Subject: Six-axis arm for our milling cells

We build cells that mill full-size clay and foam models for technical universities, museums and public design schools. Most are sold by tender, so price and repair by the owner's own staff count heavily. We need a floor-mounted six-axis robot arm, 400 a year, at no more than 45,000 euros each without the control cabinet, which we supply on three-phase 400 V.

The everyday tool is our 1.1 kW air-cooled spindle: 12,000 rpm, 72 mm square body, four M6 threads on 46 x 120 mm. Owners also hang heavier heads on the arm: 150 kg, centred 240 mm in front of the flange and 270 mm aside. The flange must follow ISO 9409-1-125-6-M10.

The wrist centre must get 2.3 m out from the main upright axis at every height from 0.3 to 1.8 m above the floor, in every direction round the base. The tool must tilt 110 degrees either way from the forearm's line, and each axis must reach 75 degrees a second. Milled surfaces should lie within 0.5 mm of the data.

The arm works indoors, among clay crumbs and dust. It must hold its position when the power fails. If control is lost while it swings round stretched, loaded and at full speed, something mechanical must stop it. After a motor or gearbox is exchanged, the owner must be able to find every axis's zero again without us.

Doors and floors limit us: 1,400 kg with the spindle, and a fixed base with its covers and sockets within 1.3 x 1.1 m. Owners move the arm by fork truck, with tines 150 x 60 mm that spread to 1.3 m between centres, then bolt it to concrete.

The designer's answer:

## What 150 kg asks of each joint

The payload weighs 1,472 N. Its centre lies √((230 + 240)² + 270²) = 542 mm from the wrist centre, so it puts 798 N m on axes 4 and 5. The wrist's own weight brings that to about 825 N m.

| Axis | Needed, static | Rated | Speed |
|---|---|---|---|
| A1 | acceleration only | 4,400 N m | 86°/s |
| A2 | about 4,050 N m, balanced | 4,400 N m | 84°/s |
| A3 | about 3,850 N m | 4,400 N m | 84°/s |
| A4 | 825 N m | 900 N m | 100°/s |
| A5 | 825 N m | 900 N m | 110°/s |
| A6 | 1,472 N x 0.27 m = 397 N m | 600 N m | 184°/s |

A main motor gives 26 N m x 201 x 0.85 = 4,440 N m, and 3,000 rpm / 201 gives 90°/s. In the wrist, the reducers set the ratings. Needs that include link weights are estimates until the castings are weighed.

## Reach, balance and where the wrist motors go

| Choice | Alternative | At the brief's limit | Chosen |
|---|---|---|---|
| Forearm length | 1,000 mm | reaches 2.11 m at 1.8 m height: too short | 1,400 mm |
| Help for A2 | none | the payload alone asks 1,472 N x 2.99 m = 4,400 N m, all that A2 has | hydraulic cylinder |
| Help for A2 | dead weight 0.6 m behind | 5,000 N m needs 850 kg: breaks the mass limit | hydraulic cylinder |
| Wrist motors | at the wrist | 27 kg moved 1.8 m forward adds 470 N m and leaves A3 under 100 N m | behind the elbow |
| A1 end stop | fixed block | pin and block take about 22° out of the circle | trailing block |

Axis 2 stands 350 mm out and 750 mm up, and the link arm is 1,050 mm long. With the 1,400 mm forearm, the wrist centre reaches 2.73 m at 0.3 m height and 2.56 m at 1.8 m.

The counterbalance has a 60 mm bore and a 40 mm rod. At 136 bar it pulls 13.6 MPa x 1,571 mm² = 21.4 kN. With the link arm level its lever is 232 mm, which gives 5.0 kN m. With the link arm upright it pulls through axis 2 and gives no moment; A2 then carries about what A3 does, 3,850 N m, which it can do alone.

## Iron below the elbow, aluminium above

A3's margin of 550 N m equals only 40 kg at the wrist centre. All large castings from the elbow outward are therefore A356 aluminium. Base, column and link arm are ductile iron.

At 400 a year, sand patterns pay for themselves and cores give hollow links. Permanent moulds of this size would not suit the price aim. That aim also decides the drives: A1 to A3 use one type of motor, A1 and A2 one type of reducer, the wrist motors are of one size, and four wrist shafts run in cartridges of one design.

| Pieces | Material | Process |
|---|---|---|
| Base, column, link arm | ductile iron | cored sand casting, milled |
| Arm, belt housing, extension, fork, swing housing, belt cover | A356 | sand casting, machined |
| Wrist housing, cheek cap, seal plate | 6061-T6 | turned |
| Wrist shafts, tube hubs, stop pin | 42CrMo4 | turned; keyed, broached or ground |
| Forearm tubes | 42CrMo4 | sawn tube, ground |
| Cartridges, trunnion, eccentrics | C45 | turned |
| Tool flange | C45 | turned, drilled, nickel-plated |
| Cover disc, brackets | S235 | laser-cut, drilled or folded |
| Drum halves, hood, balancer cover | DC01 | laser-cut, rolled or folded |
| Fork pockets, spindle bracket | S235 | sawn, laser-cut and turned, then welded |

Castings carry 4 mm of stock on most machined faces. The seats that must line up are finished in one set-up: reducer and motor on A1 to A3, and both sides of axis 5.

## Three drives through one forearm

Three concentric tubes of 46, 31 and 17 mm run down the forearm. Belts drive the outer two, and the A6 motor drives the inner one directly. Ball bearings between the tubes keep them from whirling. Splined hubs leave 1.5 mm of end float.

In the fork, spiral mitre gears turn the A5 and A6 drives toward two belts in one deep cheek. A5's through shaft runs inside A6's hollow shaft. The reducers come last, so errors upstream shrink: 0.1 mm of play at a mitre's 26 mm pitch radius is 0.22°, which becomes 0.0016° after 141:1, or about 0.01 mm at the cutter.

The A5 carrier is held by eleven M10 screws at 32 kN on a 110 mm circle. With friction of 0.15 they hold 2,900 N m, against a peak of 2,250 N m. Two hollows in the fork's throat let the swing housing tilt 125° each way.

## Stopping a runaway

A 40 mm pin under the column pushes a block along a rod, so the arm can turn ±185°; the block meets a buffer 2° past either limit. Each buffer has an aluminium core that crushes at 66 kN over 56 mm and absorbs 3.7 kJ. The overrun is estimated at 3.4 kJ with the motor's power cut; a motor that still drives would add more than the buffer has left: at its peak of 2.5 x 4,400 = 11,000 N m, 56 mm at the pin's 230 mm radius give 2.7 kJ, and the arm could break through its stop. Before release, the whole stop, from pin to base, must be made to take 3.4 + 2.7 = 6.1 kJ, and some more for the estimate, within the same 56 mm: a longer crush would let the motor add more. That takes at least 6.1 kJ / 56 mm = 109 kN, or 25 kN m about axis 1, where the present buffer gives 15 kN m. With the motor's power cut, the arm is then braked that much harder, so not only pin, block, rod and base but also A1's main bearings, which take about the same 109 kN from the side, and A2's, rated for a tilting moment of 15 kN m, must be worked out for it. Buffer and rod are renewed after each crash.

The buffers on A2, A3 and A5 are smaller. They take a run-in at teaching speed or the weight of an unbraked arm. After a full-speed crash those stops must be renewed. A4 and A6 have no hard stop.

## Cables, dust and finding zero

The base limit keeps the moving cable loop inside an 850 mm drum. Its hose rolls on an acetal liner and bends to about 54 mm, tighter than such a hose likes, so it is a wear part; before release, a hose made for that bend must be found and its life tested. The spindle has its own cable in conduit over the forearm, so that heavy heads can replace it.

Lip seals and O-rings close the oil rooms, and the bearings outside them are sealed for life. The resolver board lies in a gasketed cast box.

Each axis has a sprung gauge pin that drops into a V-notch at a known angle. The measuring probe that reads the pins comes in the box with each arm. Dowels clock the reducers and forearm joints, so zero returns after a repair. The A6 gauge bar has 0.5 mm of room in its seat, so A6 must be mastered again whenever the bar comes off.

## Bought parts, assembly and service

Motors, reducers, counterbalance, mitre gears, pulleys, belts, bearings, spindle and measuring probe are bought. Every axis motor includes a resolver and a 24 V holding brake.

Assembly runs from the floor up:

1. Fit the A1 reducer and trailing stop to the anchored base.
2. Lower on the column with its cover disc.
3. Add the A2 drive and link arm, then pin on the counterbalance with its oil let down.
4. Hang the arm, then bolt on the extension.
5. Build the wrist on the bench and bolt it to the extension.
6. Slide in the tubes from behind, laying each belt on before the next tube goes in, then fit housing and motors.
7. Fit tool and cables, fill with oil, pump up the counterbalance and master the axes.

Two covered windows lead to the forearm belts. Eccentric idlers under the belt cover tension the wrist belts.

## Check against the brief

The model doesn't yet have the stronger A1 stop, the moved cable mast, the longer tool-cable loop, the drum hose made for its bend or the measuring probe that are needed before release.

| Target | Verdict |
|---|---|
| 150 kg at 240/270 mm | static torque not yet shown: on estimated link weights, A2, A4 and A5 have under 10 % in hand, so the castings must be weighed and the torques summed again before release |
| 2.3 m, from 0.3 to 1.8 m high | met: 2.56 m at worst |
| Every direction | met: ±185° |
| Tilt of 110° | met by the wrist alone, 125°; missed with the spindle in some poses: tilted toward the cable mast, the cutter can foul it, and at the corners of the wrist's ranges the 400 V tool cable bends to about 17–21 mm against the usual 52, so programs must stay out of both; before release, the mast must move out of the cutter's way, from 329 mm behind the wrist centre to beyond the 505 mm that the cutter's tip swings round it, and the cable get a longer loop, though more slack may catch on the work, so the cable's bends and swing must then be tried at those corners |
| 75°/s on each axis | met: 84°/s on the slowest |
| Surface within 0.5 mm | not shown: at 2.3 m, 0.5 mm is 0.012° of A1, so the reducers' play, which their order must limit, and the arm's give are to be worked out, then tested |
| Flange and spindle faces | met: six M10 on a 125 mm circle, and clearance holes for M6 screws at 46 x 120 mm |
| 400 V supply | met: six axis motors and spindle, all 400 V types |
| Clay crumbs and dust | seals provided; to be tested |
| Holds without power | brakes on all six axes; to be tested loaded |
| Runaway swing | missed if the motor still drives: 3.7 kJ against an estimated 6.1; 3.7 kJ against an estimated 3.4, provided that the cabinet cuts the motor's power; to be tested |
| Repair by the owner's staff | each motor comes off with four screws, but takes its brake along, so the arm must first be propped against its weight and the counterbalance's pull; how to prop it must be laid down, and each exchange tried |
| Zero after repair | gauges on all six axes, and a measuring probe in the box; repeatability to be tested, and A6 needs care with its bar |
| 1,400 kg | about 1,262 kg with spindle by calculation; to be weighed with the stronger A1 stop |
| Base 1.3 x 1.1 m | met: 1.17 x 0.93 m |
| Fork tines | the tines fit: 168 x 88 mm inside, 1.13 m between centres; strength and balance on the forks are to be tested |
| Bolted to concrete | met: eight 25 mm holes for M24 anchors; their hold in the owner's floor is to be tested |
| 45,000 euros | not costed yet, which must be done before release; shared drives, sand castings and common cartridges serve it |

design.py (build123d, millimetres) builds the pieces and their assembly, and ends with product, the parts list, where each made piece names the folder of its shop programs. Its other words: bodies: what moves as one, the first standing still; joins: how the copies of a body hold; joints: a tree, each at 0 in the pose drawn; stops: copies that meet at the end of a range; loops: pins that close a linkage; couples: gears, screws, belts and cables; springs: their two ends; order: each copy with the way it comes from, and how far; show: about six seconds of the product at work; stands: false if it is held, hung or bolted down; mounted: what a wall, door or bench holds; yearly: how many are made in a year; spec: the ratings, loads, sizes and flows of such a product; drives: what moves each axis; tools: tool points with their payload; harnesses: wires and cables with their ends, holds and runs, cut to length. Part 1 of 6:

FILE: design.py
"""Six-axis heavy-frame robot with a 400 mm arm extension, a dress pack and a milling spindle.

Column, link arm, arm, fork and swing housing are drawn with X along the link and Z along the hinge that swings it or the next link.
"""
import math
from bisect import bisect
from functools import cache
from itertools import accumulate
from typing import NamedTuple

from build123d import *


# ---------------------------------------------------------------- kinds of sizes
class Seat(NamedTuple):
    """A round machined face or bore that stands on its floor. No metal is cut inside `clear`; a `fit` is H7, with a lead-in."""
    floor: Plane
    d: float
    depth: float
    clear: float = 0
    fit: bool = False


class Flat(NamedTuple):
    """A pad that is faced down to its floor, or a pocket with round corners."""
    floor: Plane
    w: float
    h: float
    depth: float
    corner: float = 0


class Notch(NamedTuple):
    """A right-angled V across a face, along its x."""
    face: Plane
    length: float


class Holes(NamedTuple):
    """Holes that go in at a face: drilled, "tap"ped, "ream"ed or "spot"-faced. `sink` is a counterbore's diameter and depth, `fine` a fine thread's pitch."""
    face: Plane
    spots: list
    d: float
    depth: float
    kind: str = "drill"
    sink: tuple = ()
    fine: float = 0

    @property
    def pitch(self):
        return self.fine or PITCH[self.d]


class Round(NamedTuple):
    """A turned piece along Z from `start`: steps (diameter, end) outside and inside, and grooves (diameter, start, width)."""
    start: float
    outside: list
    inside: list = []
    grooves: list = []


class Strip(NamedTuple):
    """Sheet of a width along Z, folded along a middle line with one inside radius."""
    path: list
    width: float
    t: float
    radius: float
    holes: list = []


class Reducer(NamedTuple):
    """A cycloidal reducer: its case seats on z = 0, the body lies below, the flange and the carrier's face above."""
    body_d: float
    body_l: float
    flange_d: float
    flange_t: float
    out_d: float
    out_z: float
    case_spots: list
    case_m: int
    out_spots: list
    out_m: int
    dowel: tuple
    bores: list
    pin_spots: list = []


class Motor(NamedTuple):
    """A servomotor: its flange face is z = 0, the shaft points to +z and the mouths of its two sockets, on the +y side, look the same way."""
    frame: float
    length: float
    flange_t: float
    spigot: float
    circle: float
    m: int
    shaft_d: float
    shaft_l: float
    key: float
    sockets: list


def ring(count, circle, start=0.0, skip=()):
    return [(circle / 2 * cos(start + 360 * k / count), circle / 2 * sin(start + 360 * k / count)) for k in range(count) if k not in skip]


def corners(w, h):
    return sorted({(i * w / 2, j * h / 2) for i in (-1, 1) for j in (-1, 1)})


def sin(angle):
    return math.sin(math.radians(angle))


def cos(angle):
    return math.cos(math.radians(angle))


def facing(way, x=0.0, y=0.0, z=0.0, turn=0.0):
    """The plane through a point that looks along "+X", "-Y" and so on."""
    normal = Vector(*(float(way[0] + "1") * (way[1] == axis) for axis in "XYZ"))
    return Plane(Plane((x, y, z), (0, 1, 0) if way[1] == "X" else (1, 0, 0), normal).location * Rot(Z=turn))


# ---------------------------------------------------------------- axes and pose
A2_OUT, A2_UP = 350, 750
LINK_LENGTH = 1050
ELBOW_OFFSET = 55  # axis 3 lies above the forearm's centre line
FOREARM = 1400
HAND = 230  # wrist centre to the flange's face
PAYLOAD = 150  # with its centre 240 out and 270 aside, its weight asks 825 N m of A4 and A5 and 3850 N m of A3 at most
POSE = {"A1": 0, "A2": -108, "A3": 112, "A4": 255, "A5": 42, "A6": 83.6}
RANGE = {"A1": (-185, 185), "A2": (-146, 0), "A3": (-119, 155), "A4": (-350, 350), "A5": (-125, 125), "A6": (-350, 350)}
SPEED = {"A1": 86, "A2": 84, "A3": 84, "A4": 100, "A5": 110, "A6": 184}
RATIO = {"A1": 201, "A2": 201, "A3": 201, "A4": 161, "A5": 141, "A6": 141}
MASTERING = {"A1": 40, "A2": -90, "A3": 90, "A4": -15, "A5": 0, "A6": 0}  # here each gauge pin drops into its notch

BASE = Location()
COLUMN = Plane((0, 0, 0), (-1, 0, 0), (0, 1, 0)).location
LINK = COLUMN * Pos(A2_OUT, A2_UP) * Rot(Z=-POSE["A2"])
ARM = LINK * Pos(LINK_LENGTH, 0) * Rot(Z=-POSE["A3"]) * Pos(0, -ELBOW_OFFSET)
FORK = ARM * Pos(FOREARM, 0) * Rot(X=POSE["A4"])
SWING = FORK * Rot(Z=POSE["A5"])
FLANGE = SWING * facing("+X", HAND, turn=POSE["A6"]).location

# ---------------------------------------------------------------- shop standards
STOCK = 4  # on the machined faces of castings
DRAFT = 1.5
LEAD_IN = 0.5
SLIP = 0.04  # comes off a spigot
WIDE_SLIP = 0.16  # comes off a large spigot that centres no gear
TIGHT = 0.02  # goes onto a pressed seat
SNUG = 0.012  # goes onto a ground shaft (k5), and comes off the bore of a hub that is pressed on it
PITCH = {3: 0.5, 4: 0.7, 5: 0.8, 6: 1, 8: 1.25, 10: 1.5, 12: 1.75, 16: 2}
CLEAR = {3: 3.4, 4: 4.5, 5: 5.5, 6: 6.6, 8: 9, 10: 11, 12: 13.5, 16: 17.5}
HEAD = {3: (5.5, 2.5), 4: (7, 3), 5: (8.5, 4), 6: (10, 5), 8: (13, 6), 10: (16, 8), 12: (18, 10), 16: (24, 14)}  # ISO 4762: across the head, key
SINK = {5: (10, 5.5), 6: (11, 6.5), 8: (15, 9), 10: (18, 11), 12: (20, 13), 16: (26, 17)}
GLAND_PITCH, GLAND_THREAD = 1.5, 6  # EN 60423
# Socket screws are class 12.9. Screws and plugs go in with a sealing threadlocker, and the flat joints of gear rooms get flange sealant
# Every gear room is two thirds full of synthetic gear oil ISO VG 150. Bearings outside them are sealed and greased for life
# Cut edges that neither a program nor the tumbler breaks are brushed or filed to 0.3 before the coat
DOWEL_D, DOWEL_L = 10, 20
DOWEL_SLOT = (14, DOWEL_D + SLIP, 11, 4)  # length, width, depth, corner
MILL_R = 10  # inside corners of milled pockets
TOOLING_D = 8.5  # holes by which a casting is screwed to its fixture
UP = (Align.CENTER, Align.CENTER, Align.MIN)
DOWN = (Align.CENTER, Align.CENTER, Align.MAX)


def dowel_slot(face, x, y):
    """Where a spigot or a first dowel places a joint, the dowel that clocks it sits in a slot that points at the face's middle."""
    return Flat(Plane(face.location * Pos(x, y, -DOWEL_SLOT[2]) * Rot(Z=math.degrees(math.atan2(y, x)))), *DOWEL_SLOT)


# ---------------------------------------------------------------- bought drives
LARGE = Reducer(340, 80, 400, 30, 300, 55, ring(16, 372, 11.25), 16, ring(12, 240, skip=(0, 4, 8)), 16, ring(1, 240)[0], [(56, -37), (33, 22), (56, 55)])
MEDIUM = Reducer(280, 86, 325, 30, 245, 55, ring(16, 304, 11.25), 12, ring(12, 190), 16, ring(1, 210, 15)[0], [(46, -78), (33, -25), (56, 55)])
# The A4 carrier's screws go all round; on the belt side two of them stand close to the left and right of the A5 cross shaft's cartridge
A4_CIRCLE, A4_STRADDLE = 124, 37.5
A4_CARRIER_SPOTS = ring(12, A4_CIRCLE, skip=(8, 9, 10)) + [spot for side in (-1, 1) for spot in ring(1, A4_CIRCLE, 270 + side * A4_STRADDLE)]
HOLLOW = Reducer(178, 55, 216, 15, 150, 23, ring(16, 196, -3.75), 10, A4_CARRIER_SPOTS, 10, ring(1, A4_CIRCLE, 105)[0], [(46, -50), (64, -30), (58, 3), (82, 23)], ring(1, 196, 180 + MASTERING["A4"]))
FLAT = Reducer(160, 54, 190, 14, 135, 20, ring(16, 176, 11.25), 6, ring(12, 110, skip=(6,)), 10, ring(1, 110, 180)[0], [(30, -49), (42, -39), (30, -10), (50, 20)], ring(1, 176, 180))
SMALL = Reducer(140, 45, 170, 14, 120, 20, ring(12, 156, 15), 6, ring(6, 100, 30), 10, ring(1, 100, 180)[0], [(30, -40), (42, -30), (30, -10), (50, 20)], ring(1, 156, 180))
MAIN_MOTOR = Motor(190, 280, 18, 180, 215, 12, 32, 58, 10, [(x, 112, -208) for x in (22, -22)])
WRIST_MOTOR = Motor(112, 220, 12, 95, 115, 8, 19, 58, 6, [(x, 72, -150) for x in (18, -18)])
MOTOR_CAP_HOLES = Holes(facing("-Z", z=3 - MAIN_MOTOR.length), corners(88, 0), 8, 14, "tap")
SPIGOT_L = 4
SOCKET_D, SOCKET_OUT = 26, 28  # angled M23 socket
INPUT_GAP, INPUT_HUB_D, INPUT_HUB_L, INPUT_PINION_D, MAIN_INPUT_L, ELBOW_INPUT_L = 5, 46, 65, 30, 118, 140
SHAFT_END_HOLE = Holes(facing("+Z", z=MAIN_MOTOR.shaft_l), [(0, 0)], 12, 28, "tap")  # DIN 332 DS M12
SEAL_WALL, SEAL_W, SEAL_LIP = 8, 8, 0.2
SEALS = {"Elbow input seal": (INPUT_PINION_D, 46, 8), "A4 input seal": (40, 62, 7), "Stub seal": (25, 40, 7), "Cartridge seal": (30, 42, 7), "Needle seal": (12, 16, 3)}  # shaft, seat, width
ORING_CORD, ORING_GROOVE, ORING_Z = 3, (2.5, 4), -12
MOTOR_CORD, MOTOR_GROOVE = 2, (MAIN_MOTOR.spigot + 5.4, 1.6)  # the O-ring under a main motor's flange

# ---------------------------------------------------------------- mastering gauges and buffers
# A gauge's collar seats on z = 0. The probe goes on its nose and pushes the sprung pin onto the notch of the other link.
GAUGE_REACH, GAUGE_GAP, GAUGE_WELL_D, NOTCH_DEPTH = 19, 1.5, 36, 2
GAUGE = Round(-10, [(10, 0), (18, 12), (12, 22)], [], [(7.6, -3, 3)])
GAUGE_FLATS = [Flat(facing(way, side * 7.5, 0, 6), 20, 14, 1.5) for way, side in (("+X", 1), ("-X", -1))]
GAUGE_BORE = Holes(facing("-Z", z=GAUGE.start), [(0, 0)], 4, 14, "ream")
GAUGE_ROOM = Holes(facing("+Z", z=GAUGE.outside[-1][1]), [(0, 0)], 7.5, 18, "spot")
GAUGE_SPRING, GAUGE_SPRING_AT = {"wire": 0.5, "outer": 6.5, "active_coils": 6, "free_length": 20, "fitted_length": 14}, GAUGE.start + GAUGE_BORE.depth
GAUGE_CLIP = (3.2, 7, 0.6)  # DIN 6799: groove, outside, thickness
GAUGE_PIN = Round(GAUGE_GAP - GAUGE_REACH, [(2, -14.5), (GAUGE_BORE.d - SLIP, 8), (5.2, GAUGE_SPRING_AT + GAUGE_SPRING["fitted_length"]), (7, 21)], [], [(GAUGE_CLIP[0], GAUGE.start - 0.65, 0.65)])
GAUGE_STROKE = GAUGE_GAP + NOTCH_DEPTH - LEAD_IN
NOTCH_PIN = Round(-65, [(DOWEL_D + TIGHT, 0)])
PIN_NOTCH = Notch(Plane.XY, 16)
NOTCH_OUT = {"A1": 40, "A2": 53, "A3": 53, "A4": 25, "A5": 16}  # how far a notch pin stands out of its reducer's seat
NOTCH_IN = {a: -NOTCH_PIN.start - out for a, out in NOTCH_OUT.items()}
# The buffers of axes 2, 3 and 5 take a run-in at teaching speed and an unbraked arm's weight; after a crash at full speed the stops are renewed.
BUFFER, SMALL_BUFFER = (50, 40, 10, 16), (30, 15, 8, 10)  # diameter, height, thread and length of the stud

# ---------------------------------------------------------------- base
A1_SEAT = 245
BASE_R, BASE_RIM_Z, BASE_TOP, BASE_LIFT = 440, 30, 46, 4
PEDESTAL_R, POT_FLOOR, POT_WALL = 208, A1_SEAT - LARGE.body_l - 12, 16  # the pedestal is the oil pot of axis 1
FOOT_R, FOOT_W, FOOT_FROM, FOOT_TOP, ANCHOR_R, ANCHOR_GAP, ANCHOR_D = 505, 190, 400, 29, 470, 110, 25
DRUM_R, DRUM_T, DRUM_TOP, DRUM_FROM, DRUM_TO = 423, 2, 283, 24.1, 179.9
DRUM_SCREW_ANGLES, DRUM_SCREW_Z = (30, 78, 126, 174), 38
DRUM_H, DRUM_MIDDLE = DRUM_TOP - BASE_RIM_Z, (DRUM_TOP + BASE_RIM_Z) / 2
DRUM_HOLES = [Holes(Plane(Rot(Z=a) * facing("+X", DRUM_R + DRUM_T).location), [(0, DRUM_SCREW_Z - DRUM_MIDDLE)], 7, DRUM_T + 1) for a in DRUM_SCREW_ANGLES]
BOX_FRONT, BOX_BACK, BOX_HALF, BOX_TOP, BOX_T, BOX_LIP = 392, 680, 166, 280, 2, 24
BOX_FLOOR_FROM = 430
BOX_SCREWS = [(x, side * (BOX_HALF + 15)) for x in (450, 650) for side in (-1, 1)]
PANEL_SCREWS = [(x, side * 145) for x in (450, 650) for side in (-1, 1)]
CLAMP_SPOTS, CLAMP_M, CLAMP_UP, CLAMP_FOOT, CLAMP_W = corners(0, 104), 6, 50, 10, 40
CONDUIT_BORE, CONDUIT_D, ELBOW_CONDUIT_BORE, ELBOW_CONDUIT_D = 52, 68.5, 36, 48
CLIP_SPOTS, CLIP_UP, BUNDLE_D = corners(0, 70), 32, 21
LOOP_HOSE_BORE, LOOP_HOSE_D = 25, 33.5
LOOP_START = facing("+Z", 0, 372, BASE_TOP + 4, 180)
LINER_R, LINER_T, LINER_ENDS = (PEDESTAL_R + 42, DRUM_R - 2), 2, (-50, -229)  # the hose of the cable loop rolls on a smooth liner, not on the cast floor
LINER_HOLES = Holes(facing("+Z", z=BASE_TOP), [(264 * cos(a), 264 * sin(a)) for a in range(108, 293, 46)], 6, 14, "tap")
LINER_WASHER = (6.4, 18, 1.6)  # ISO 7093
BASE_TOOLING = Holes(facing("+Z", z=BASE_TOP), ring(4, 680, 45), TOOLING_D, BASE_TOP)
BASE_FEET = [Flat(facing("-Z", ANCHOR_R * cos(a), ANCHOR_R * sin(a), 0, 90 - a), FOOT_W + 10, 150, STOCK) for a in (45, 135, 225, 315)]
BASE_ANCHORS = [Holes(f.floor, corners(ANCHOR_GAP, 0), ANCHOR_D, FOOT_TOP) for f in BASE_FEET]
BASE_PEDESTAL = [Seat(facing("+Z", z=A1_SEAT), 2 * PEDESTAL_R + 10, STOCK, LARGE.body_d - 20),
                 Seat(facing("+Z", z=A1_SEAT - 42), LARGE.body_d, 42, LARGE.body_d - 2 * STOCK, True),
                 Holes(facing("+Z", z=A1_SEAT), LARGE.case_spots, LARGE.case_m, 28, "tap")]
BASE_PAD = [Flat(facing("+Z", (BOX_FRONT + BOX_BACK) / 2, 0, BASE_TOP), BOX_BACK - BOX_FRONT + 30, 2 * (BOX_HALF + BOX_LIP) + 20, STOCK),
            Holes(facing("+Z", z=BASE_TOP), BOX_SCREWS + PANEL_SCREWS, 6, 14, "tap"),
            Flat(LOOP_START, 60, 100, STOCK), Holes(LOOP_START, CLIP_SPOTS, CLAMP_M, 16, "tap")]
BASE_DRUM_HOLES = [Holes(Plane((DRUM_R * cos(s * a), DRUM_R * sin(s * a), DRUM_SCREW_Z), (0, 0, 1), (cos(s * a), sin(s * a), 0)), [(0, 0)], 6, 14, "tap")
                   for s in (1, -1) for a in DRUM_SCREW_ANGLES]
BASE_OIL = Holes(facing("-Y", 0, -PEDESTAL_R - 2.2, POT_FLOOR + 9), [(0, 0)], 10, 27, "tap")
# Trailing stop of axis 1: a pin under the column pushes a block along a pocket in the pedestal, and onto a buffer 2 degrees past either limit
# Block and buffers are threaded on a rod, which keeps the block from tipping.
# A buffer's core crushes to stop the robot stretched out, loaded and at full speed; buffer and rod are then renewed
A1_STOP_R, STOP_PIN_D, STOP_PIN_DEPTH, STOP_BOSS_R, STOP_KEEPER_UP = 230, 40, 70, 44, 45
CRASH_BUFFER, STOP_ROD_D = (48, 85), 24  # diameter, length
BUFFER_GRIP = 0.1  # a buffer's polyurethane liner is this much smaller than the rod
A1_GAUGE_R, A1_GAUGE_ANGLE, A1_GAUGE_EAR = 286, 60, (36, 14)  # the gauge stands in an ear of the column's sole
TRAILER, TRAILER_DEPTH, LOBE_WALL, LOBE_R = (50, 50, 83), 50, 17, 110
TRAILER_TRAVEL = round(A1_STOP_R * sin(RANGE["A1"][1] + 2 - 180) + (STOP_PIN_D + TRAILER[1]) / 2)
TRAILER_END = TRAILER_TRAVEL + TRAILER[1] / 2 + CRASH_BUFFER[1]
STOP_ROD_L = 2 * (TRAILER_END + LOBE_WALL)
LOBE = Pos(A1_STOP_R, 0, A1_SEAT)  # it faces the connector box, where the bend of the cable loop never comes, and is well rounded for the hose that passes it
LOBE_TOP, LOBE_SIZE = Plane(LOBE * Pos(-105, 0)), (330, 438)
A1_NOTCH = Holes(Plane(Rot(Z=A1_GAUGE_ANGLE - MASTERING["A1"]) * Pos(A1_GAUGE_R, 0, A1_SEAT)), [(0, 0)], DOWEL_D, NOTCH_IN["A1"], "ream")
BASE_STOP = [Flat(LOBE_TOP, LOBE_SIZE[0] + 10, LOBE_SIZE[1] + 10, STOCK), Flat(Plane(LOBE).offset(-TRAILER_DEPTH), TRAILER[0] + 0.3, 2 * TRAILER_END, TRAILER_DEPTH, MILL_R), A1_NOTCH]
STOP_ROD = Plane(LOBE * facing("+Y", z=-TRAILER_DEPTH / 2).location)
BASE_ROD_HOLES = [Holes(Plane(LOBE * facing(way, 0, side * (LOBE_SIZE[1] / 2 + 2), -TRAILER_DEPTH / 2).location), [(0, 0)], STOP_ROD_D + 0.25, LOBE_SIZE[1] / 2 + 2 - TRAILER_END)
                  for way, side in (("+Y", 1), ("-Y", -1))]
ROD_KEEPERS = Holes(Plane(LOBE), corners(0, 2 * TRAILER_END + LOBE_WALL), 8, (TRAILER_DEPTH - STOP_ROD_D) / 2 + 1, "tap")
TRAILER_HOLE = Holes(facing("+Y", 0, TRAILER[1] / 2, TRAILER_DEPTH / 2), [(0, 0)], STOP_ROD_D + 0.5, TRAILER[1])
EARTH_INSIDE = Holes(facing("+Z", BOX_FRONT + 16, -20, BASE_TOP), [(0, 0)], 6, 14, "tap")  # for the motor inlet's earth lead
EARTH_OUTSIDE = Holes(facing("+Z", ANCHOR_R * cos(45), ANCHOR_R * sin(45), FOOT_TOP - 1), [(0, 0)], 8, 16, "tap")  # for the bonding lead from the cabinet
EARTH_SPOT = Holes(EARTH_OUTSIDE.face.offset(1), [(0, 0)], 20, 1, "spot")

# ---------------------------------------------------------------- column
A1_FACE = A1_SEAT + LARGE.out_z
PILOT = 6  # depth of the recess that centres a carrier
A1_MOTOR_SEAT = A1_FACE + 40
A2_SEAT, A2_MOTOR_SEAT, A2_BULKHEAD = 130, 20, 44
COLUMN_WALL, COLUMN_NEAR, COLUMN_FAR, COLUMN_EDGE = 14, -270, 172, 16
RING_R, RING_LIP_R, SKIRT_R, SKIRT_TOP = 255, 214, 262, 440
RING_ANGLES = (110, 80, 50, 20, -10, -40, -65)
# The side outline after the ring, from the chin round the tail to the ridge: at the parting, and at the near face.
COLUMN_MID = [(375, 462), (295, 390), (130, 346), (-100, 342), (-310, 348), (-490, 372), (-595, 420), (-618, 500), (-570, 570), (-445, 628), (-270, 702), (-70, 808), (105, 932)]
COLUMN_FACE = [(355, 505), (275, 430), (125, 372), (-60, 364), (-220, 366), (-350, 384), (-425, 435), (-444, 520), (-410, 604), (-310, 630), (-167, 662), (-16, 728), (140, 842)]
COLUMN_MOUTH = [(532, 760), (488, 872), (360, 930), (242, 890), (160, 780), (128, 665), (160, 592), (320, 564), (470, 615)]
COLUMN_DECK = [(y, -255, 152, -246, 152, 5, 0) for y in (560, 1000, 1070)]
COLUMN_WEB = [(98, -COLUMN_NEAR), (160, -A2_BULKHEAD)]
COLUMN_BOSSES = [(59, 620), (-108, 620)]
CORE_PLUG, CORE_PLUG_AT = (65, 10, 1.6), (62, 678)  # diameter, height, wall
COLUMN_SCOOP = (-500, 480, 260, 240, -205)  # middle, size and floor of the hollow in the tail's near side
RISER_X = -350  # where the cable set comes up into the column
TAIL_WINDOW_Y = 462
BALANCER_PIVOT, BALANCER_SEAT, BALANCER_Z = (-540, 500), 233, 265
PIN_D, PIN_DEPTH = 40, 40
POCKET_PAD, POCKET_PAD_Z, POCKET_FOOT = (153, 415), 275, (240, 90, 15)
POCKET_SPOTS = corners(196, 48)
DISC_R, DISC_T, DISC_BORE, DISC_SPOTS = 465, 6, 404, ring(8, 480, 22.5)
DISC_TOP = A1_FACE - PILOT
DISC_EDGE = 0.5  # both edges of the rim are broken
BLOCK, BLOCK_SPOTS, BLOCK_M, BLOCK_DOWEL, BUFFER_UP = (40, 70, 52), corners(0, 44), 12, (16, 30), 27  # the dowel takes the blow, the screws hold the block down
LUG_R, LUG_GAP = 26, 100  # a stop lug's radius, and its distance from the buffer block at the software limit
A2_STOP, A3_LUG = (252, 143), (215, 155)  # radius and angle: of the block on the column, of the lug on the link arm
A2_BLOCK = Plane(Pos(A2_OUT, A2_UP, A2_SEAT) * Rot(Z=A2_STOP[1]) * Pos(A2_STOP[0], 0) * Rot(Z=90))
A2_LUGS = [(Rot(Z=A2_STOP[1] + end) * Pos(A2_STOP[0], side * LUG_GAP)).position for end, side in zip(RANGE["A2"], (-1, 1))]
LUG_ROOM, BLOCK_DOWEL_IN = 305, 18
BLOCK_HOLES = [Holes(facing("+Z", z=BLOCK[2]), BLOCK_SPOTS, CLEAR[BLOCK_M], BLOCK[2], sink=SINK[BLOCK_M]), Holes(facing("+X", BLOCK[0] / 2, 0, BUFFER_UP), [(0, 0)], BUFFER[2], BLOCK[0], "tap"),
               Holes(facing("-Z"), [(0, 0)], BLOCK_DOWEL[0], BLOCK_DOWEL[1] - BLOCK_DOWEL_IN + 1, "ream")]


def block_seat(block):
    return [Seat(block, 96, STOCK), Holes(block, BLOCK_SPOTS, BLOCK_M, 29, "tap"), Holes(block, [(0, 0)], BLOCK_DOWEL[0], BLOCK_DOWEL_IN, "ream")]


A2_GAUGE_R = 228
A2_NOTCH = Holes(facing("+Z", A2_OUT + A2_GAUGE_R, A2_UP, A2_SEAT), [(0, 0)], DOWEL_D, NOTCH_IN["A2"], "ream")
STOP_PIN_PLACE = Pos(-A1_STOP_R, 0, DISC_TOP) * Rot(X=180)
KEEPER_M, KEEPER_L, KEEPER_OUT, KEEPER_GROOVE = 8, 25, 45, (36, 9)  # a set screw in a groove keeps the stop pin and each counterbalance pin in
STOP_PIN = Round(-STOP_PIN_DEPTH, [(STOP_PIN_D + 3 * TIGHT, DISC_TOP - A1_SEAT - 2)], [], [(KEEPER_GROOVE[0], -STOP_KEEPER_UP - KEEPER_GROOVE[1] / 2, KEEPER_GROOVE[1])])
STOP_KEEPER = Holes(facing("+X", A1_STOP_R + KEEPER_OUT, DISC_TOP + STOP_KEEPER_UP), [(0, 0)], KEEPER_M, KEEPER_OUT - STOP_PIN_D / 2 + 1, "tap")
A1_GAUGE = Plane(COLUMN.inverse() * Rot(Z=A1_GAUGE_ANGLE) * Pos(A1_GAUGE_R, 0, A1_SEAT + NOTCH_OUT["A1"] + GAUGE_REACH))
A1_GAUGE_FACE = Flat(facing("+Z", *A1_GAUGE.origin + (0, 12, -11)), A1_GAUGE_EAR[0] + 2 * MILL_R + 4, 24, A1_GAUGE_EAR[0] / 2 + 12, MILL_R)
A1_GAUGE_HOLE = Holes(facing("-Y", A1_GAUGE.origin.X, DISC_TOP, A1_GAUGE.origin.Z), [(0, 0)], 10, A1_GAUGE.origin.Y - DISC_TOP, "tap")
COLUMN_PIN_SEAT = Seat(Plane(COLUMN.inverse() * STOP_PIN_PLACE).offset(-STOP_PIN_DEPTH), STOP_PIN_D, STOP_PIN_DEPTH, 0, True)
# Axis 1 is filled, vented and dipped beside its motor, through a channel over the carrier
FILLER_R, FILLER_ANGLE, CHANNEL = 130, -60, (60, 22, 6)
A1_FILLER = Holes(facing("+Y", FILLER_R * cos(FILLER_ANGLE), A1_MOTOR_SEAT - 2, FILLER_R * sin(FILLER_ANGLE)), [(0, 0)], 10, A1_MOTOR_SEAT - 2 - A1_FACE - CHANNEL[2], "tap")
A1_CHANNEL = Flat(Plane(facing("-Y", y=A1_FACE + CHANNEL[2], turn=FILLER_ANGLE).location * Pos(FILLER_R + 8 - CHANNEL[0] / 2, 0)), *CHANNEL, MILL_R)
COLUMN_KEEPER = Holes(facing("+Y", BALANCER_PIVOT[0], BALANCER_PIVOT[1] + KEEPER_OUT, BALANCER_SEAT - PIN_DEPTH / 2), [(0, 0)], KEEPER_M, KEEPER_OUT - PIN_D / 2 + 1, "tap")
TAIL_PAD, TAIL_SPOTS = facing("+Z", -430, 420, COLUMN_FAR + 3), corners(50, 0)
COLUMN_OIL = Holes(facing("-Z", A2_OUT, A2_UP, A2_MOTOR_SEAT + 2), corners(0, 260), 10, A2_BULKHEAD - A2_MOTOR_SEAT - 2, "tap")
COLUMN_DRAINS = Holes(facing("-Y", y=DISC_TOP), [(-180, 100), (-180, -100), (-70, -190), (70, -190)], TOOLING_D, A1_MOTOR_SEAT - DISC_TOP)
COLUMN_UNDER = [Seat(facing("-Y", y=A1_FACE), LARGE.out_d, PILOT, MAIN_MOTOR.spigot - 12, True),
                Holes(facing("-Y", y=DISC_TOP), DISC_SPOTS, 8, 16, "tap"),
                dowel_slot(facing("-Y", y=A1_FACE), -LARGE.dowel[0], LARGE.dowel[1])]
COLUMN_WELL = [Flat(facing("+Y", y=A1_MOTOR_SEAT), 195, 195, STOCK),
               Seat(facing("+Y", y=A1_FACE - 1), MAIN_MOTOR.spigot, A1_MOTOR_SEAT - A1_FACE + 1, MAIN_MOTOR.spigot - 2 * STOCK, True),
               Seat(facing("+Y", y=A1_MOTOR_SEAT - MOTOR_GROOVE[1]), *MOTOR_GROOVE, MAIN_MOTOR.spigot),
               Holes(facing("+Y", y=A1_MOTOR_SEAT, turn=180), LARGE.out_spots, CLEAR[16], A1_MOTOR_SEAT - A1_FACE, sink=SINK[16]),
               Holes(facing("+Y", y=A1_MOTOR_SEAT), ring(4, MAIN_MOTOR.circle, 45), 12, 25, "tap")]
COLUMN_RING = [Seat(facing("+Z", A2_OUT, A2_UP, A2_SEAT), 2 * RING_R + 10, STOCK, LARGE.body_d - 20),
               Seat(facing("+Z", A2_OUT, A2_UP, A2_SEAT - 42), LARGE.body_d, 42, LARGE.body_d - 2 * STOCK, True),
               Holes(facing("+Z", A2_OUT, A2_UP, A2_SEAT), LARGE.case_spots, LARGE.case_m, 28, "tap"),
               A2_NOTCH]
COLUMN_STOP = block_seat(A2_BLOCK)
COLUMN_PLUG = [Seat(facing("-Z", *CORE_PLUG_AT, COLUMN_NEAR + COLUMN_WALL + 2), CORE_PLUG[0] - 5, COLUMN_WALL + 2),
               Seat(facing("-Z", *CORE_PLUG_AT, COLUMN_NEAR + CORE_PLUG[1]), *CORE_PLUG[:2], CORE_PLUG[0] - 5, True)]
COLUMN_TAIL = [Seat(facing("+Z", *BALANCER_PIVOT, BALANCER_SEAT), 110, STOCK),
               Seat(facing("+Z", *BALANCER_PIVOT, BALANCER_SEAT - PIN_DEPTH - 2), PIN_D, PIN_DEPTH + 2, PIN_D - 2 * STOCK - 2, True),
               Flat(TAIL_PAD, 90, 44, STOCK), Holes(TAIL_PAD, TAIL_SPOTS, 10, 18, "tap")]
COLUMN_PADS = [[Flat(pad, POCKET_FOOT[0] + 12, POCKET_FOOT[1] + 12, STOCK), Holes(pad, POCKET_SPOTS, 16, 28, "tap")]
               for pad in (facing("-Z", *POCKET_PAD, -POCKET_PAD_Z, 180), facing("+Z", *POCKET_PAD, POCKET_PAD_Z))]
COLUMN_MOTOR = [Flat(facing("-Z", A2_OUT, A2_UP, A2_MOTOR_SEAT), 204, 204, STOCK),
                Seat(facing("-Z", A2_OUT, A2_UP, A2_BULKHEAD + 1), MAIN_MOTOR.spigot, A2_BULKHEAD - A2_MOTOR_SEAT + 1, MAIN_MOTOR.spigot - 2 * STOCK, True),
                Seat(facing("-Z", A2_OUT, A2_UP, A2_MOTOR_SEAT + MOTOR_GROOVE[1]), *MOTOR_GROOVE, MAIN_MOTOR.spigot),
                Holes(facing("-Z", A2_OUT, A2_UP, A2_MOTOR_SEAT), ring(4, MAIN_MOTOR.circle, 45), 12, 25, "tap")]
COLUMN_BOSS_HOLES = Holes(facing("-Z", z=COLUMN_NEAR - 5), [(x, -y) for x, y in COLUMN_BOSSES], 12, 20, "tap")

# ---------------------------------------------------------------- link arm
A2_FACE = A2_SEAT + LARGE.out_z
A3_SEAT, A3_MOTOR_SEAT, A3_BULKHEAD = 115, -55, -31
A3_FACE = A3_SEAT + MEDIUM.out_z
LINK_PARTING, LINK_WALL, HUB_FLOOR = 230, 12, 30
LINK_ROWS = [(x, -half, half, near, far, (3.5, 5), LINK_PARTING) for x, half, near, far in
             [(-190, 190, 194, 335), (30, 188, 194, 350), (250, 172, 194, 380), (450, 155, 192, 378), (650, 140, 188, 360), (850, 136, 182, 338), (1030, 150, 180, 322), (1200, 150, 180, 315)]]
LINK_ENDS = dict(start=(190, "z"), end=(150, "z"))
LINK_HUBS = [(0, A2_FACE, LARGE), (LINK_LENGTH, A3_FACE, MEDIUM)]
A2_LUG_TIPS = [facing("-Z", lug.X, lug.Y, A2_SEAT + 8) for lug in A2_LUGS]
A3_LUG_TIP = facing("-Z", LINK_LENGTH + A3_LUG[0] * cos(A3_LUG[1]), A3_LUG[0] * sin(A3_LUG[1]), A3_SEAT + 8)
LINK_VENT_X, LINK_VENT_D = 620, 25
EAR_R, EAR_BOSS, EAR_UNDER = 240, 44, 190  # the counterbalance pulls through axis 2 when the link arm is upright
EAR_ANGLE = 90 + math.degrees(math.atan2(A2_UP - BALANCER_PIVOT[1], A2_OUT - BALANCER_PIVOT[0]))
EAR = (EAR_R * cos(EAR_ANGLE), EAR_R * sin(EAR_ANGLE))
LINK_PADS = [facing("+Z", 380, 0, 386), facing("+Z", 560, 0, 386)]
LINK_OIL = [Holes(facing("+Z", x, 0, z + HUB_FLOOR), corners(70, 0), 10, HUB_FLOOR - 6, "tap") for x, z, _ in LINK_HUBS]
LINK_INNER = [[Seat(facing("-Z", x, 0, z - PILOT), r.out_d + 40, STOCK, 110), Seat(facing("-Z", x, 0, z), r.out_d, PILOT, 110, True),
               Holes(facing("-Z", x, 0, z), r.out_spots, CLEAR[16], HUB_FLOOR), dowel_slot(facing("-Z", x, 0, z), r.dowel[0], -r.dowel[1])] for x, z, r in LINK_HUBS]
LINK_OUTER = [Holes(facing("+Z", x, 0, z + HUB_FLOOR), r.out_spots, SINK[16][0], 2, "spot") for x, z, r in LINK_HUBS]
LINK_EAR = [Seat(facing("+Z", *EAR, BALANCER_SEAT), 80, STOCK), Seat(facing("+Z", *EAR, EAR_UNDER - 1), PIN_D, BALANCER_SEAT - EAR_UNDER + 1, 0, True)]
LINK_CLAMPS = [Holes(pad, CLAMP_SPOTS, CLAMP_M, 14, "tap") for pad in LINK_PADS]
LINK_VENT = Holes(facing("-Z", LINK_VENT_X, 0, 187), [(0, 0)], LINK_VENT_D, 20)
LINK_KEEPER = COLUMN_KEEPER._replace(face=Plane(Rot(Z=EAR_ANGLE) * facing("+X", EAR_R + KEEPER_OUT, 0, BALANCER_SEAT - PIN_DEPTH / 2).location))
A3_GAUGE_R, A3_NOTCH_ANGLE, GAUGE_EAR_R, GAUGE_WALL = 200, -7, 27, 12
LINK_GAUGES = [Plane(Rot(Z=MASTERING["A2"]) * Pos(A2_GAUGE_R, 0, A2_SEAT + NOTCH_OUT["A2"] + GAUGE_REACH)),
               Plane(Pos(LINK_LENGTH, 0) * Rot(Z=A3_NOTCH_ANGLE - MASTERING["A3"]) * Pos(A3_GAUGE_R, 0, A3_SEAT + NOTCH_OUT["A3"] + GAUGE_REACH))]
LINK_GAUGE_SEATS = [[Seat(seat, GAUGE_WELL_D, LINK_PARTING + 1 - seat.origin.Z), Holes(seat, [(0, 0)], 10, GAUGE_WALL, "tap")] for seat in LINK_GAUGES]

# ---------------------------------------------------------------- arm, belt housing and extension
ARM_BACK, ARM_FRONT, ARM_WALL = -220, 520, 11
ARM_ROWS = [(ARM_BACK - 2 * STOCK, -182, 236, -118, 112, 6, 0), (-130, -152, 232, -122, 112, 5, 0), (0, -136, 212, -124, 112, 4.5, 0), (150, -136, 172, -122, 112, 3.5, 0),
            (270, -120, 138, -118, 112, 2.8, 0), (400, -115, 118, -115, 114, 2.1, 0), (ARM_FRONT + 2 * STOCK, -115, 115, -115, 115, 2, 0)]
ARM_HUB_R, ARM_POCKET = 176, 236
ARM_WINDOW_X, ARM_WINDOW_D = 342, 92
TUBE_SPIGOT, TUBE_SPOTS = 160, ring(20, 202, skip=(0, 5, 10, 15))
TUBE_DOWEL, HOUSING_DOWEL = (101, 0), (98, 0)  # a dowel clocks each forearm joint, and with them the notch of axis 4
TRAY_DEPTH, TRAY_WALL, TRAY_FLANGE, TRAY_Y, TRAY_SIZE = 70, 16, 14, 20, (400, 208)
TRAY_SPOTS = [(TRAY_Y + u, v) for u in (-150, -50, 50, 150) for v in (-88, 88)]
TRAY_DOWEL = 88  # one dowel places the belt housing and the other clocks it
WRIST_MOTOR_Y = {"A4": 155, "A5": -120, "A6": 0}
WRIST_MOTOR_X = ARM_BACK - TRAY_DEPTH
# Each belted motor stands on a slotted plate: slid in, it takes its belt; slid out, it tensions it. A window gives a finger or a gauge the way to the belt
BELTED, MOTOR_SHIFT, MOTOR_PLATE, MOTOR_PLATE_SPOTS = ("A4", "A5"), 3, (WRIST_MOTOR.frame, 146, 10), corners(72, 128)
MOTOR_PLATE_BORE = WRIST_MOTOR.spigot + 0.3
MOTOR_PLATE_HOLES = Holes(facing("+Z", z=MOTOR_PLATE[2]), ring(4, WRIST_MOTOR.circle, 45), WRIST_MOTOR.m, MOTOR_PLATE[2], "tap")
MOTOR_PLATE_SEATS = [facing("+Z", WRIST_MOTOR_Y[a], 0, TRAY_DEPTH - MOTOR_PLATE[2]) for a in BELTED]
BELT_WINDOW, BELT_WINDOW_X, BELT_WINDOW_Z, WINDOW_COVER, WINDOW_SPOTS = (90, 22), (125, -90), 31, (118, 30, 2), corners(104, 0)
TRAY_WINDOWS = [Flat(facing("-Y", x, -57, BELT_WINDOW_Z), *BELT_WINDOW, 16, MILL_R) for x in BELT_WINDOW_X]
TRAY_WINDOW_HOLES = [Holes(Plane(Pos(x, -71.5, BELT_WINDOW_Z) * Rot(X=88)), WINDOW_SPOTS, 5, 13, "tap") for x in BELT_WINDOW_X]
BEARINGS = {"6005": (25, 47, 12), "63005": (25, 47, 16), "6009": (45, 75, 16), "6010": (50, 80, 16), "61806": (30, 42, 7), "61816": (80, 100, 10),  # bore, outside, width
            "6901": (12, 24, 6), "6703": (17, 23, 4), "6706": (30, 37, 4), "NNF 5008": (40, 68, 38)}
RETAINER_SPOTS, RETAINER_D, RETAINER_BORE, RETAINER_T = ring(4, 98, 45), 114, 69, 3
POST_SPOTS, SHELF_SPOTS = corners(0, 50), corners(90, 50)
POST_PAD = facing("+Y", -165, 240, 0, -90)
ARM_CLAMP_PAD = facing("+Y", 318, 144, 0, 90)
JUNCTION_PAD, JUNCTION, JUNCTION_SPOTS = facing("+Y", 452, 122, 0, 90), (44, 64, 50), corners(0, 82)
JUNCTION_SOCKETS = [(JUNCTION[0] / 2 + 14, y, 30) for y in (-16, 16)]
SHELF_PAD = Plane(Pos(10, -142, -42) * Rot(X=90 + DRAFT))
A3_BLOCKS = [Plane(Pos(0, ELBOW_OFFSET, A3_SEAT) * Rot(Z=A3_LUG[1] + end) * Pos(A3_LUG[0], way * LUG_GAP) * Rot(Z=-90 * way)) for end, way in zip(RANGE["A3"], (-1, 1))]
ARM_TOOLING = Holes(facing("-Z", 0, ELBOW_OFFSET, A3_MOTOR_SEAT + 2), corners(0, 216), TOOLING_D, A3_BULKHEAD - A3_MOTOR_SEAT - 2)
A3_NOTCH = Holes(Plane(Pos(0, ELBOW_OFFSET, A3_SEAT) * Rot(Z=A3_NOTCH_ANGLE) * Pos(A3_GAUGE_R, 0)), [(0, 0)], DOWEL_D, NOTCH_IN["A3"], "ream")
ARM_HUB = [Seat(facing("+Z", 0, ELBOW_OFFSET, A3_SEAT), 2 * ARM_HUB_R + 10, STOCK, MEDIUM.body_d - 20),
           Seat(facing("+Z", 0, ELBOW_OFFSET, A3_SEAT - 42), MEDIUM.body_d, 42, MEDIUM.body_d - 2 * STOCK, True),
           Holes(facing("+Z", 0, ELBOW_OFFSET, A3_SEAT), MEDIUM.case_spots, MEDIUM.case_m, 28, "tap"),
           *(cut for block in A3_BLOCKS for cut in block_seat(block)), Seat(A3_NOTCH.face, 40, STOCK), A3_NOTCH]
ARM_MOTOR = [Flat(facing("-Z", 0, ELBOW_OFFSET, A3_MOTOR_SEAT), 200, 200, STOCK),
             Seat(facing("-Z", 0, ELBOW_OFFSET, A3_BULKHEAD + 1), MAIN_MOTOR.spigot, A3_BULKHEAD - A3_MOTOR_SEAT + 1, MAIN_MOTOR.spigot - 2 * STOCK, True),
             Holes(facing("-Z", 0, ELBOW_OFFSET, A3_MOTOR_SEAT), ring(4, MAIN_MOTOR.circle, 45), 12, 25, "tap")]
ARM_NOSE = [Seat(facing("+X", ARM_FRONT), 240, 2 * STOCK, TUBE_SPIGOT - 20), Seat(facing("+X", ARM_FRONT - 8), TUBE_SPIGOT, 8, TUBE_SPIGOT - 14, True),
            Holes(facing("+X", ARM_FRONT), TUBE_SPOTS, 10, 25, "tap"), Holes(facing("+X", ARM_FRONT), [TUBE_DOWEL], DOWEL_D, DOWEL_L / 2, "ream")]
ARM_TAIL = [Flat(facing("-X", ARM_BACK, 27), 430, 250, 2 * STOCK), Seat(facing("-X", ARM_BACK + BEARINGS["6009"][2]), *BEARINGS["6009"][1:], 64, True),
            Holes(facing("-X", ARM_BACK), TRAY_SPOTS, 10, 24, "tap"), Holes(facing("-X", ARM_BACK), RETAINER_SPOTS, 5, 12, "tap"),
            Holes(facing("-X", ARM_BACK), [(TRAY_Y, side * TRAY_DOWEL) for side in (-1, 1)], DOWEL_D, 12, "ream")]
ARM_TOP_PADS = [(POST_PAD, 88, 80, 43), (ARM_CLAMP_PAD, 130, 50, 37), (JUNCTION_PAD, 104, 50, 17)]  # face, length, width, height
ARM_PAD_HOLES = [Holes(*sizes, 16, "tap") for sizes in ((POST_PAD, POST_SPOTS, 8), (ARM_CLAMP_PAD, CLAMP_SPOTS, CLAMP_M), (JUNCTION_PAD, JUNCTION_SPOTS, 8), (SHELF_PAD, SHELF_SPOTS, 8))]
TRAY_FRONT = [Flat(facing("-Z", TRAY_Y), TRAY_SIZE[0] + 6, TRAY_SIZE[1] + 6, STOCK),
              Holes(facing("-Z"), TRAY_SPOTS, CLEAR[10], TRAY_FLANGE + 1), Holes(facing("-Z"), [(TRAY_Y, -TRAY_DOWEL)], DOWEL_D, TRAY_FLANGE + 2, "ream"),
              dowel_slot(facing("-Z", TRAY_Y), 0, TRAY_DOWEL)]
TRAY_TOOLING = Holes(facing("-Z", TRAY_Y), corners(200, 176), TOOLING_D, TRAY_FLANGE + 1)
TRAY_BACK = [Flat(facing("+Z", TRAY_Y, 0, TRAY_DEPTH), TRAY_SIZE[0], 150, STOCK),
             *(cut for seat in MOTOR_PLATE_SEATS for cut in (Flat(seat, MOTOR_PLATE[0] + 4 * MOTOR_SHIFT, 170, MOTOR_PLATE[2]), Holes(seat, MOTOR_PLATE_SPOTS, 6, 12, "tap"),
                                                             Seat(seat.offset(MOTOR_PLATE[2] - TRAY_WALL - 1), 92, TRAY_WALL + 1 - MOTOR_PLATE[2]))),
             Seat(facing("+Z", z=TRAY_DEPTH - SPIGOT_L), WRIST_MOTOR.spigot, SPIGOT_L, 0, True),
             Seat(facing("+Z", z=TRAY_DEPTH - TRAY_WALL - 1), BEARINGS["61806"][1], TRAY_WALL + 1 - SPIGOT_L, 0, True),  # slides off its bearing when a belt is changed
             Holes(facing("+Z", z=TRAY_DEPTH), MOTOR_PLATE_HOLES.spots, WRIST_MOTOR.m, TRAY_WALL, "tap"),
             Holes(facing("+Z", z=TRAY_FLANGE + 1), TRAY_SPOTS, 20, 1, "spot")]
TUBE_END, TUBE_R, TUBE_WALL = 990, (115, 108), 11
TUBE_L = TUBE_END - ARM_FRONT
TUBE_FLANGE, NECK_R, NECK_TO, NECK_RAMP, RIB_T = 16, 89, 64, 110, 14
HOUSING_SPIGOT = 178
WASHER = (10.5, 20, 2)  # ISO 7089, 300 HV
SEAT_STOCK, SEAT_CUTTER_D, SEAT_PATH_R, SEAT_ARC = 2, 63, 122, (19, 52)  # the washers' seats are cut behind the flange, over an arc between each two ribs
TUBE_OUTSIDE = [(TUBE_R[0], 0), (TUBE_R[0], TUBE_FLANGE + SEAT_STOCK), (NECK_R, TUBE_FLANGE + SEAT_STOCK), (NECK_R, NECK_TO), (TUBE_R[0], NECK_RAMP), (TUBE_R[1], TUBE_L)]  # radius, z
TUBE_INSIDE = [(36, -PILOT), (36, 14), (66, 14), (73, 21), (76, NECK_TO), (TUBE_R[0] - TUBE_WALL, NECK_RAMP + 6), (TUBE_R[1] - TUBE_WALL, TUBE_L - 60), (84, TUBE_L - 38), (84, TUBE_L - PILOT)]
TUBE_REAR = [((TUBE_SPIGOT - WIDE_SLIP) / 2 - less, z) for less, z in ((LEAD_IN, -PILOT), (0, LEAD_IN - PILOT), (0, 0))]
TUBE_BEARING = [(BEARINGS["6010"][1] / 2 + more, z - PILOT) for more, z in ((LEAD_IN, 0), (0, LEAD_IN), (0, BEARINGS["6010"][2]))]
TUBE_RECESS = [(HOUSING_SPIGOT / 2 + more, TUBE_L - z) for more, z in ((LEAD_IN, 0), (0, LEAD_IN), (0, PILOT))]
A4_SEAT = 1062
A4_SHORT = (14, 15, 0, 1, 6, 7, 8, 9)  # the case screws in line with the cheeks hold only the reducer; the others go on into the extension
A4_LONG_SPOTS = [s for k, s in enumerate(HOLLOW.case_spots) if k not in A4_SHORT]
A4_SHORT_SPOTS = [HOLLOW.case_spots[k] for k in A4_SHORT]
TUBE_HOLES = [Holes(facing("-Z"), TUBE_SPOTS, CLEAR[10], TUBE_FLANGE), Holes(facing("+Z", z=TUBE_L), A4_LONG_SPOTS, 10, 26, "tap"),
              Holes(facing("-Z", z=-PILOT), RETAINER_SPOTS, 5, 12, "tap")]
TUBE_PINS = [Holes(facing("-Z"), [TUBE_DOWEL], DOWEL_D, 11, "ream"), Holes(facing("+Z", z=TUBE_L), [HOUSING_DOWEL], DOWEL_D, DOWEL_L / 2, "ream")]
WRIST_HOUSING = Round(-5, [(HOUSING_SPIGOT - WIDE_SLIP, 0), (2 * TUBE_R[1], A4_SEAT - TUBE_END)], [(144, 1), (142, 12), (HOLLOW.body_d, A4_SEAT - TUBE_END)])
WRIST_HOUSING_HOLES = [Holes(facing("+Z", z=A4_SEAT - TUBE_END), A4_LONG_SPOTS, CLEAR[10], A4_SEAT - TUBE_END), Holes(facing("+Z", z=A4_SEAT - TUBE_END), A4_SHORT_SPOTS, 10, 24, "tap"),
                       Holes(facing("-Z", z=WRIST_HOUSING.start), ring(6, 156, 30), 5, 11, "tap")]
A4_NOTCH = Holes(facing("+Z", *HOLLOW.pin_spots[0], A4_SEAT - TUBE_END, MASTERING["A4"]), [(0, 0)], DOWEL_D, NOTCH_IN["A4"], "ream")
HOUSING_PIN = Holes(facing("-Z"), [HOUSING_DOWEL], DOWEL_D, 11, "ream")
HOUSING_OIL = [Holes(Plane(Rot(Z=a) * facing("+X", TUBE_R[1], 0, 17.5).location), [(0, 0)], 10, 20, "tap") for a in (7.5, 187.5)]
# The seal plate shuts the oil room of axis 4 once the carrier's screws are in
SEAL_PLATE_T, SEAL_PLATE_END = 4, 15
SEAL_PLATE = Round(WRIST_HOUSING.start - SEAL_PLATE_T, [(165, WRIST_HOUSING.start), (WRIST_HOUSING.inside[0][0] - SLIP, 0), (80, SEAL_PLATE_END)],
                   [(52, SEAL_PLATE_END - SEALS["A4 input seal"][2]), (SEALS["A4 input seal"][1], SEAL_PLATE_END)])
SEAL_PLATE_HOLES = Holes(facing("-Z", z=SEAL_PLATE.start), WRIST_HOUSING_HOLES[-1].spots, CLEAR[5], SEAL_PLATE_T)

# ---------------------------------------------------------------- wrist
FORK_ROOT = A4_SEAT + HOLLOW.out_z - FOREARM
FORK_PILOT = 4

FORK_ROWS = [(FORK_ROOT - FORK_PILOT - 6, -86, 86, -86, 86, 2, 0), (-225, -84, 84, -86, 90, 2.2, 0), (-150, -80, 80, -90, 118, 2.8, 0), (-70, -86, 86, -96, 141, 5, 0),
             (-10, -88, 88, -98, 142, 6, 0), (88, -88, 88, -98, 138, 6, 0)]
FORK_ROOM = [(FORK_ROOT + 20, -48, 48, -48, 50, 2, 0), (-262, -66, 66, -66, 70, 2, 0), (-215, -66, 66, -66, 78, 2.2, 5), (-175, -58, 58, -56, 92, 2.4, 20), (-130, -44, 44, -30, 108, 2.4, 52)]
CHEEK_TOP, CHEEK_LOW, CHEEK_PAD, THROAT, SCOOP_R = 112, -88, 142, -114, 91
CASE_RIM, CASE_FLOOR, CASE_BACK, CASE_HALF, CASE_NOSE = -116, -102, -311, 59, 80
COVER_DEPTH, COVER_WALL = 48, 6
COVER_SPOTS = [(70, 0), *((x, side * y) for x, y in ((-282, 49), (-205, 54), (-135, 60), (-65, 65), (10, 69)) for side in (-1, 1))]
CROSS_X = {"A5": -260, "A6": -190}  # where the mitre pairs turn the drives toward the belts
MITRE_MODULE, MITRE_TEETH, MITRE_FACE, MITRE_TOE, MITRE_BACK = 2, 26, 8, 19, 41  # lengths on wrist shafts count from the mitre's apex
MITRE_SPIRAL, MITRE_HUB_D = 20, 43  # at this spiral angle the thrust points away from the apex in both senses of turning
MITRE_SHIM = (25.1, 31, 1)  # picked to set each gear's mounting distance
CARTRIDGE_D, CARTRIDGE_FLANGE_D, CARTRIDGE_SEAT, CARTRIDGE_FLANGE, CARTRIDGE_END, CARTRIDGE_FLATS = 56, 80, 55, 8, 102, 68
CARTRIDGE_SPOTS = ring(6, 68, 0, skip=(0, 3))
TRUNNION_SPOTS = ring(6, 67)
JOURNAL = BEARINGS["6005"][0] + SNUG
COLLAR = (MITRE_BACK + BEARINGS["6005"][2], CARTRIDGE_END - BEARINGS["6005"][2])
# Only the inner rings are pressed. The outer ones slide in H7 seats, whose shoulders leave the shaft 0.1 of end play.
CARTRIDGE_SEAL_AT = COLLAR[1] - 2
CARTRIDGE_BORES = [(BEARINGS["6005"][1], COLLAR[0]), (40, CARTRIDGE_SEAL_AT - SEALS["Cartridge seal"][2]), (SEALS["Cartridge seal"][1], COLLAR[1] - 0.1), (BEARINGS["6005"][1], CARTRIDGE_END)]
CARTRIDGE = Round(MITRE_BACK, [(CARTRIDGE_D - SLIP, CARTRIDGE_SEAT), (CARTRIDGE_FLANGE_D, CARTRIDGE_SEAT + CARTRIDGE_FLANGE), (CARTRIDGE_D - 1, CARTRIDGE_END)], CARTRIDGE_BORES)
CARTRIDGE_HOLES = Holes(facing("+Z", z=CARTRIDGE_SEAT + CARTRIDGE_FLANGE), CARTRIDGE_SPOTS, CLEAR[5], CARTRIDGE_FLANGE)
CARTRIDGE_SIDES = [Flat(facing(way, side * CARTRIDGE_FLATS / 2, 0, CARTRIDGE_SEAT + CARTRIDGE_FLANGE / 2), 50, 12, (CARTRIDGE_FLANGE_D - CARTRIDGE_FLATS) / 2) for way, side in (("+X", 1), ("-X", -1))]
SWING_R, SWING_LOW, NOSE_R = 96, -85, 86
A5_SEAT, A6_SEAT = CHEEK_TOP - FLAT.out_z, 170
TRUNNION = Round(MITRE_BACK, [(CARTRIDGE_D - SLIP, -SWING_LOW), (BEARINGS["61816"][0] + SNUG, CARTRIDGE_END)], CARTRIDGE_BORES)
TRUNNION_HOLES = Holes(facing("+Z", z=CARTRIDGE_END), TRUNNION_SPOTS, CLEAR[5], CARTRIDGE_END + SWING_LOW, sink=SINK[5])
# The cheek cap's spigot centres the A5 carrier before it is pinned and screwed; its bore is cut in line with the cheek bearing's
CAP_SPOTS, CAP_BORE, CAP_T = ring(3, 64), FLAT.bores[-1][0], 4
CAP = Round(CHEEK_TOP - 8, [(CAP_BORE - SLIP, CHEEK_PAD), (78, CHEEK_PAD + CAP_T)])
CAP_HOLES = Holes(facing("+Z", z=CHEEK_PAD + CAP_T), CAP_SPOTS, CLEAR[5], CAP_T)
CARRIER_CAP = (CAP_BORE, 8, 1.5)  # diameter, height and wall of the cap that shuts a wrist reducer's bore
CHEEK_SEAT = Seat(facing("-Z", z=CHEEK_TOP), FLAT.out_d + 5, STOCK, 92)  # the A5 carrier's seat, faced through the cheek bearing's bore and square to it
NOSE_BOSS_X, NOSE_BEARING_X = -154, -152  # the A6 stub's nose runs in the fork's front wall
NOSE_FACE, NOSE_DEPTH = facing("-X", NOSE_BOSS_X), NOSE_BEARING_X + BEARINGS["6901"][2] + 0.2 - NOSE_BOSS_X
FORK_NOSE = [Seat(NOSE_FACE.offset(-NOSE_DEPTH), BEARINGS["6901"][1], NOSE_DEPTH, 0, True), Holes(NOSE_FACE, [(0, 0)], 20, NOSE_DEPTH + 2, "spot")]
SCOOP_ANGLE, SCOOP_Z, RIB_OUT = RANGE["A5"][1] + 3, SCOOP_R + CHEEK_LOW + 0.5, 87
A5_BUFFER_AT = (135, 97)  # along and across a scoop; the swing housing's rib meets the buffer 1 degree past the limit
FORK_BUFFER_HOLES = [Holes(Plane(Rot(Z=side * SCOOP_ANGLE) * facing(way, A5_BUFFER_AT[0], side * A5_BUFFER_AT[1]).location), [(0, 0)], SMALL_BUFFER[2], SMALL_BUFFER[3] + 2, "tap")
                     for way, side in (("-Y", 1), ("+Y", -1))]
A4_GAUGE = facing("+X", A4_SEAT + NOTCH_OUT["A4"] + GAUGE_REACH - FOREARM, -math.hypot(*HOLLOW.pin_spots[0]))
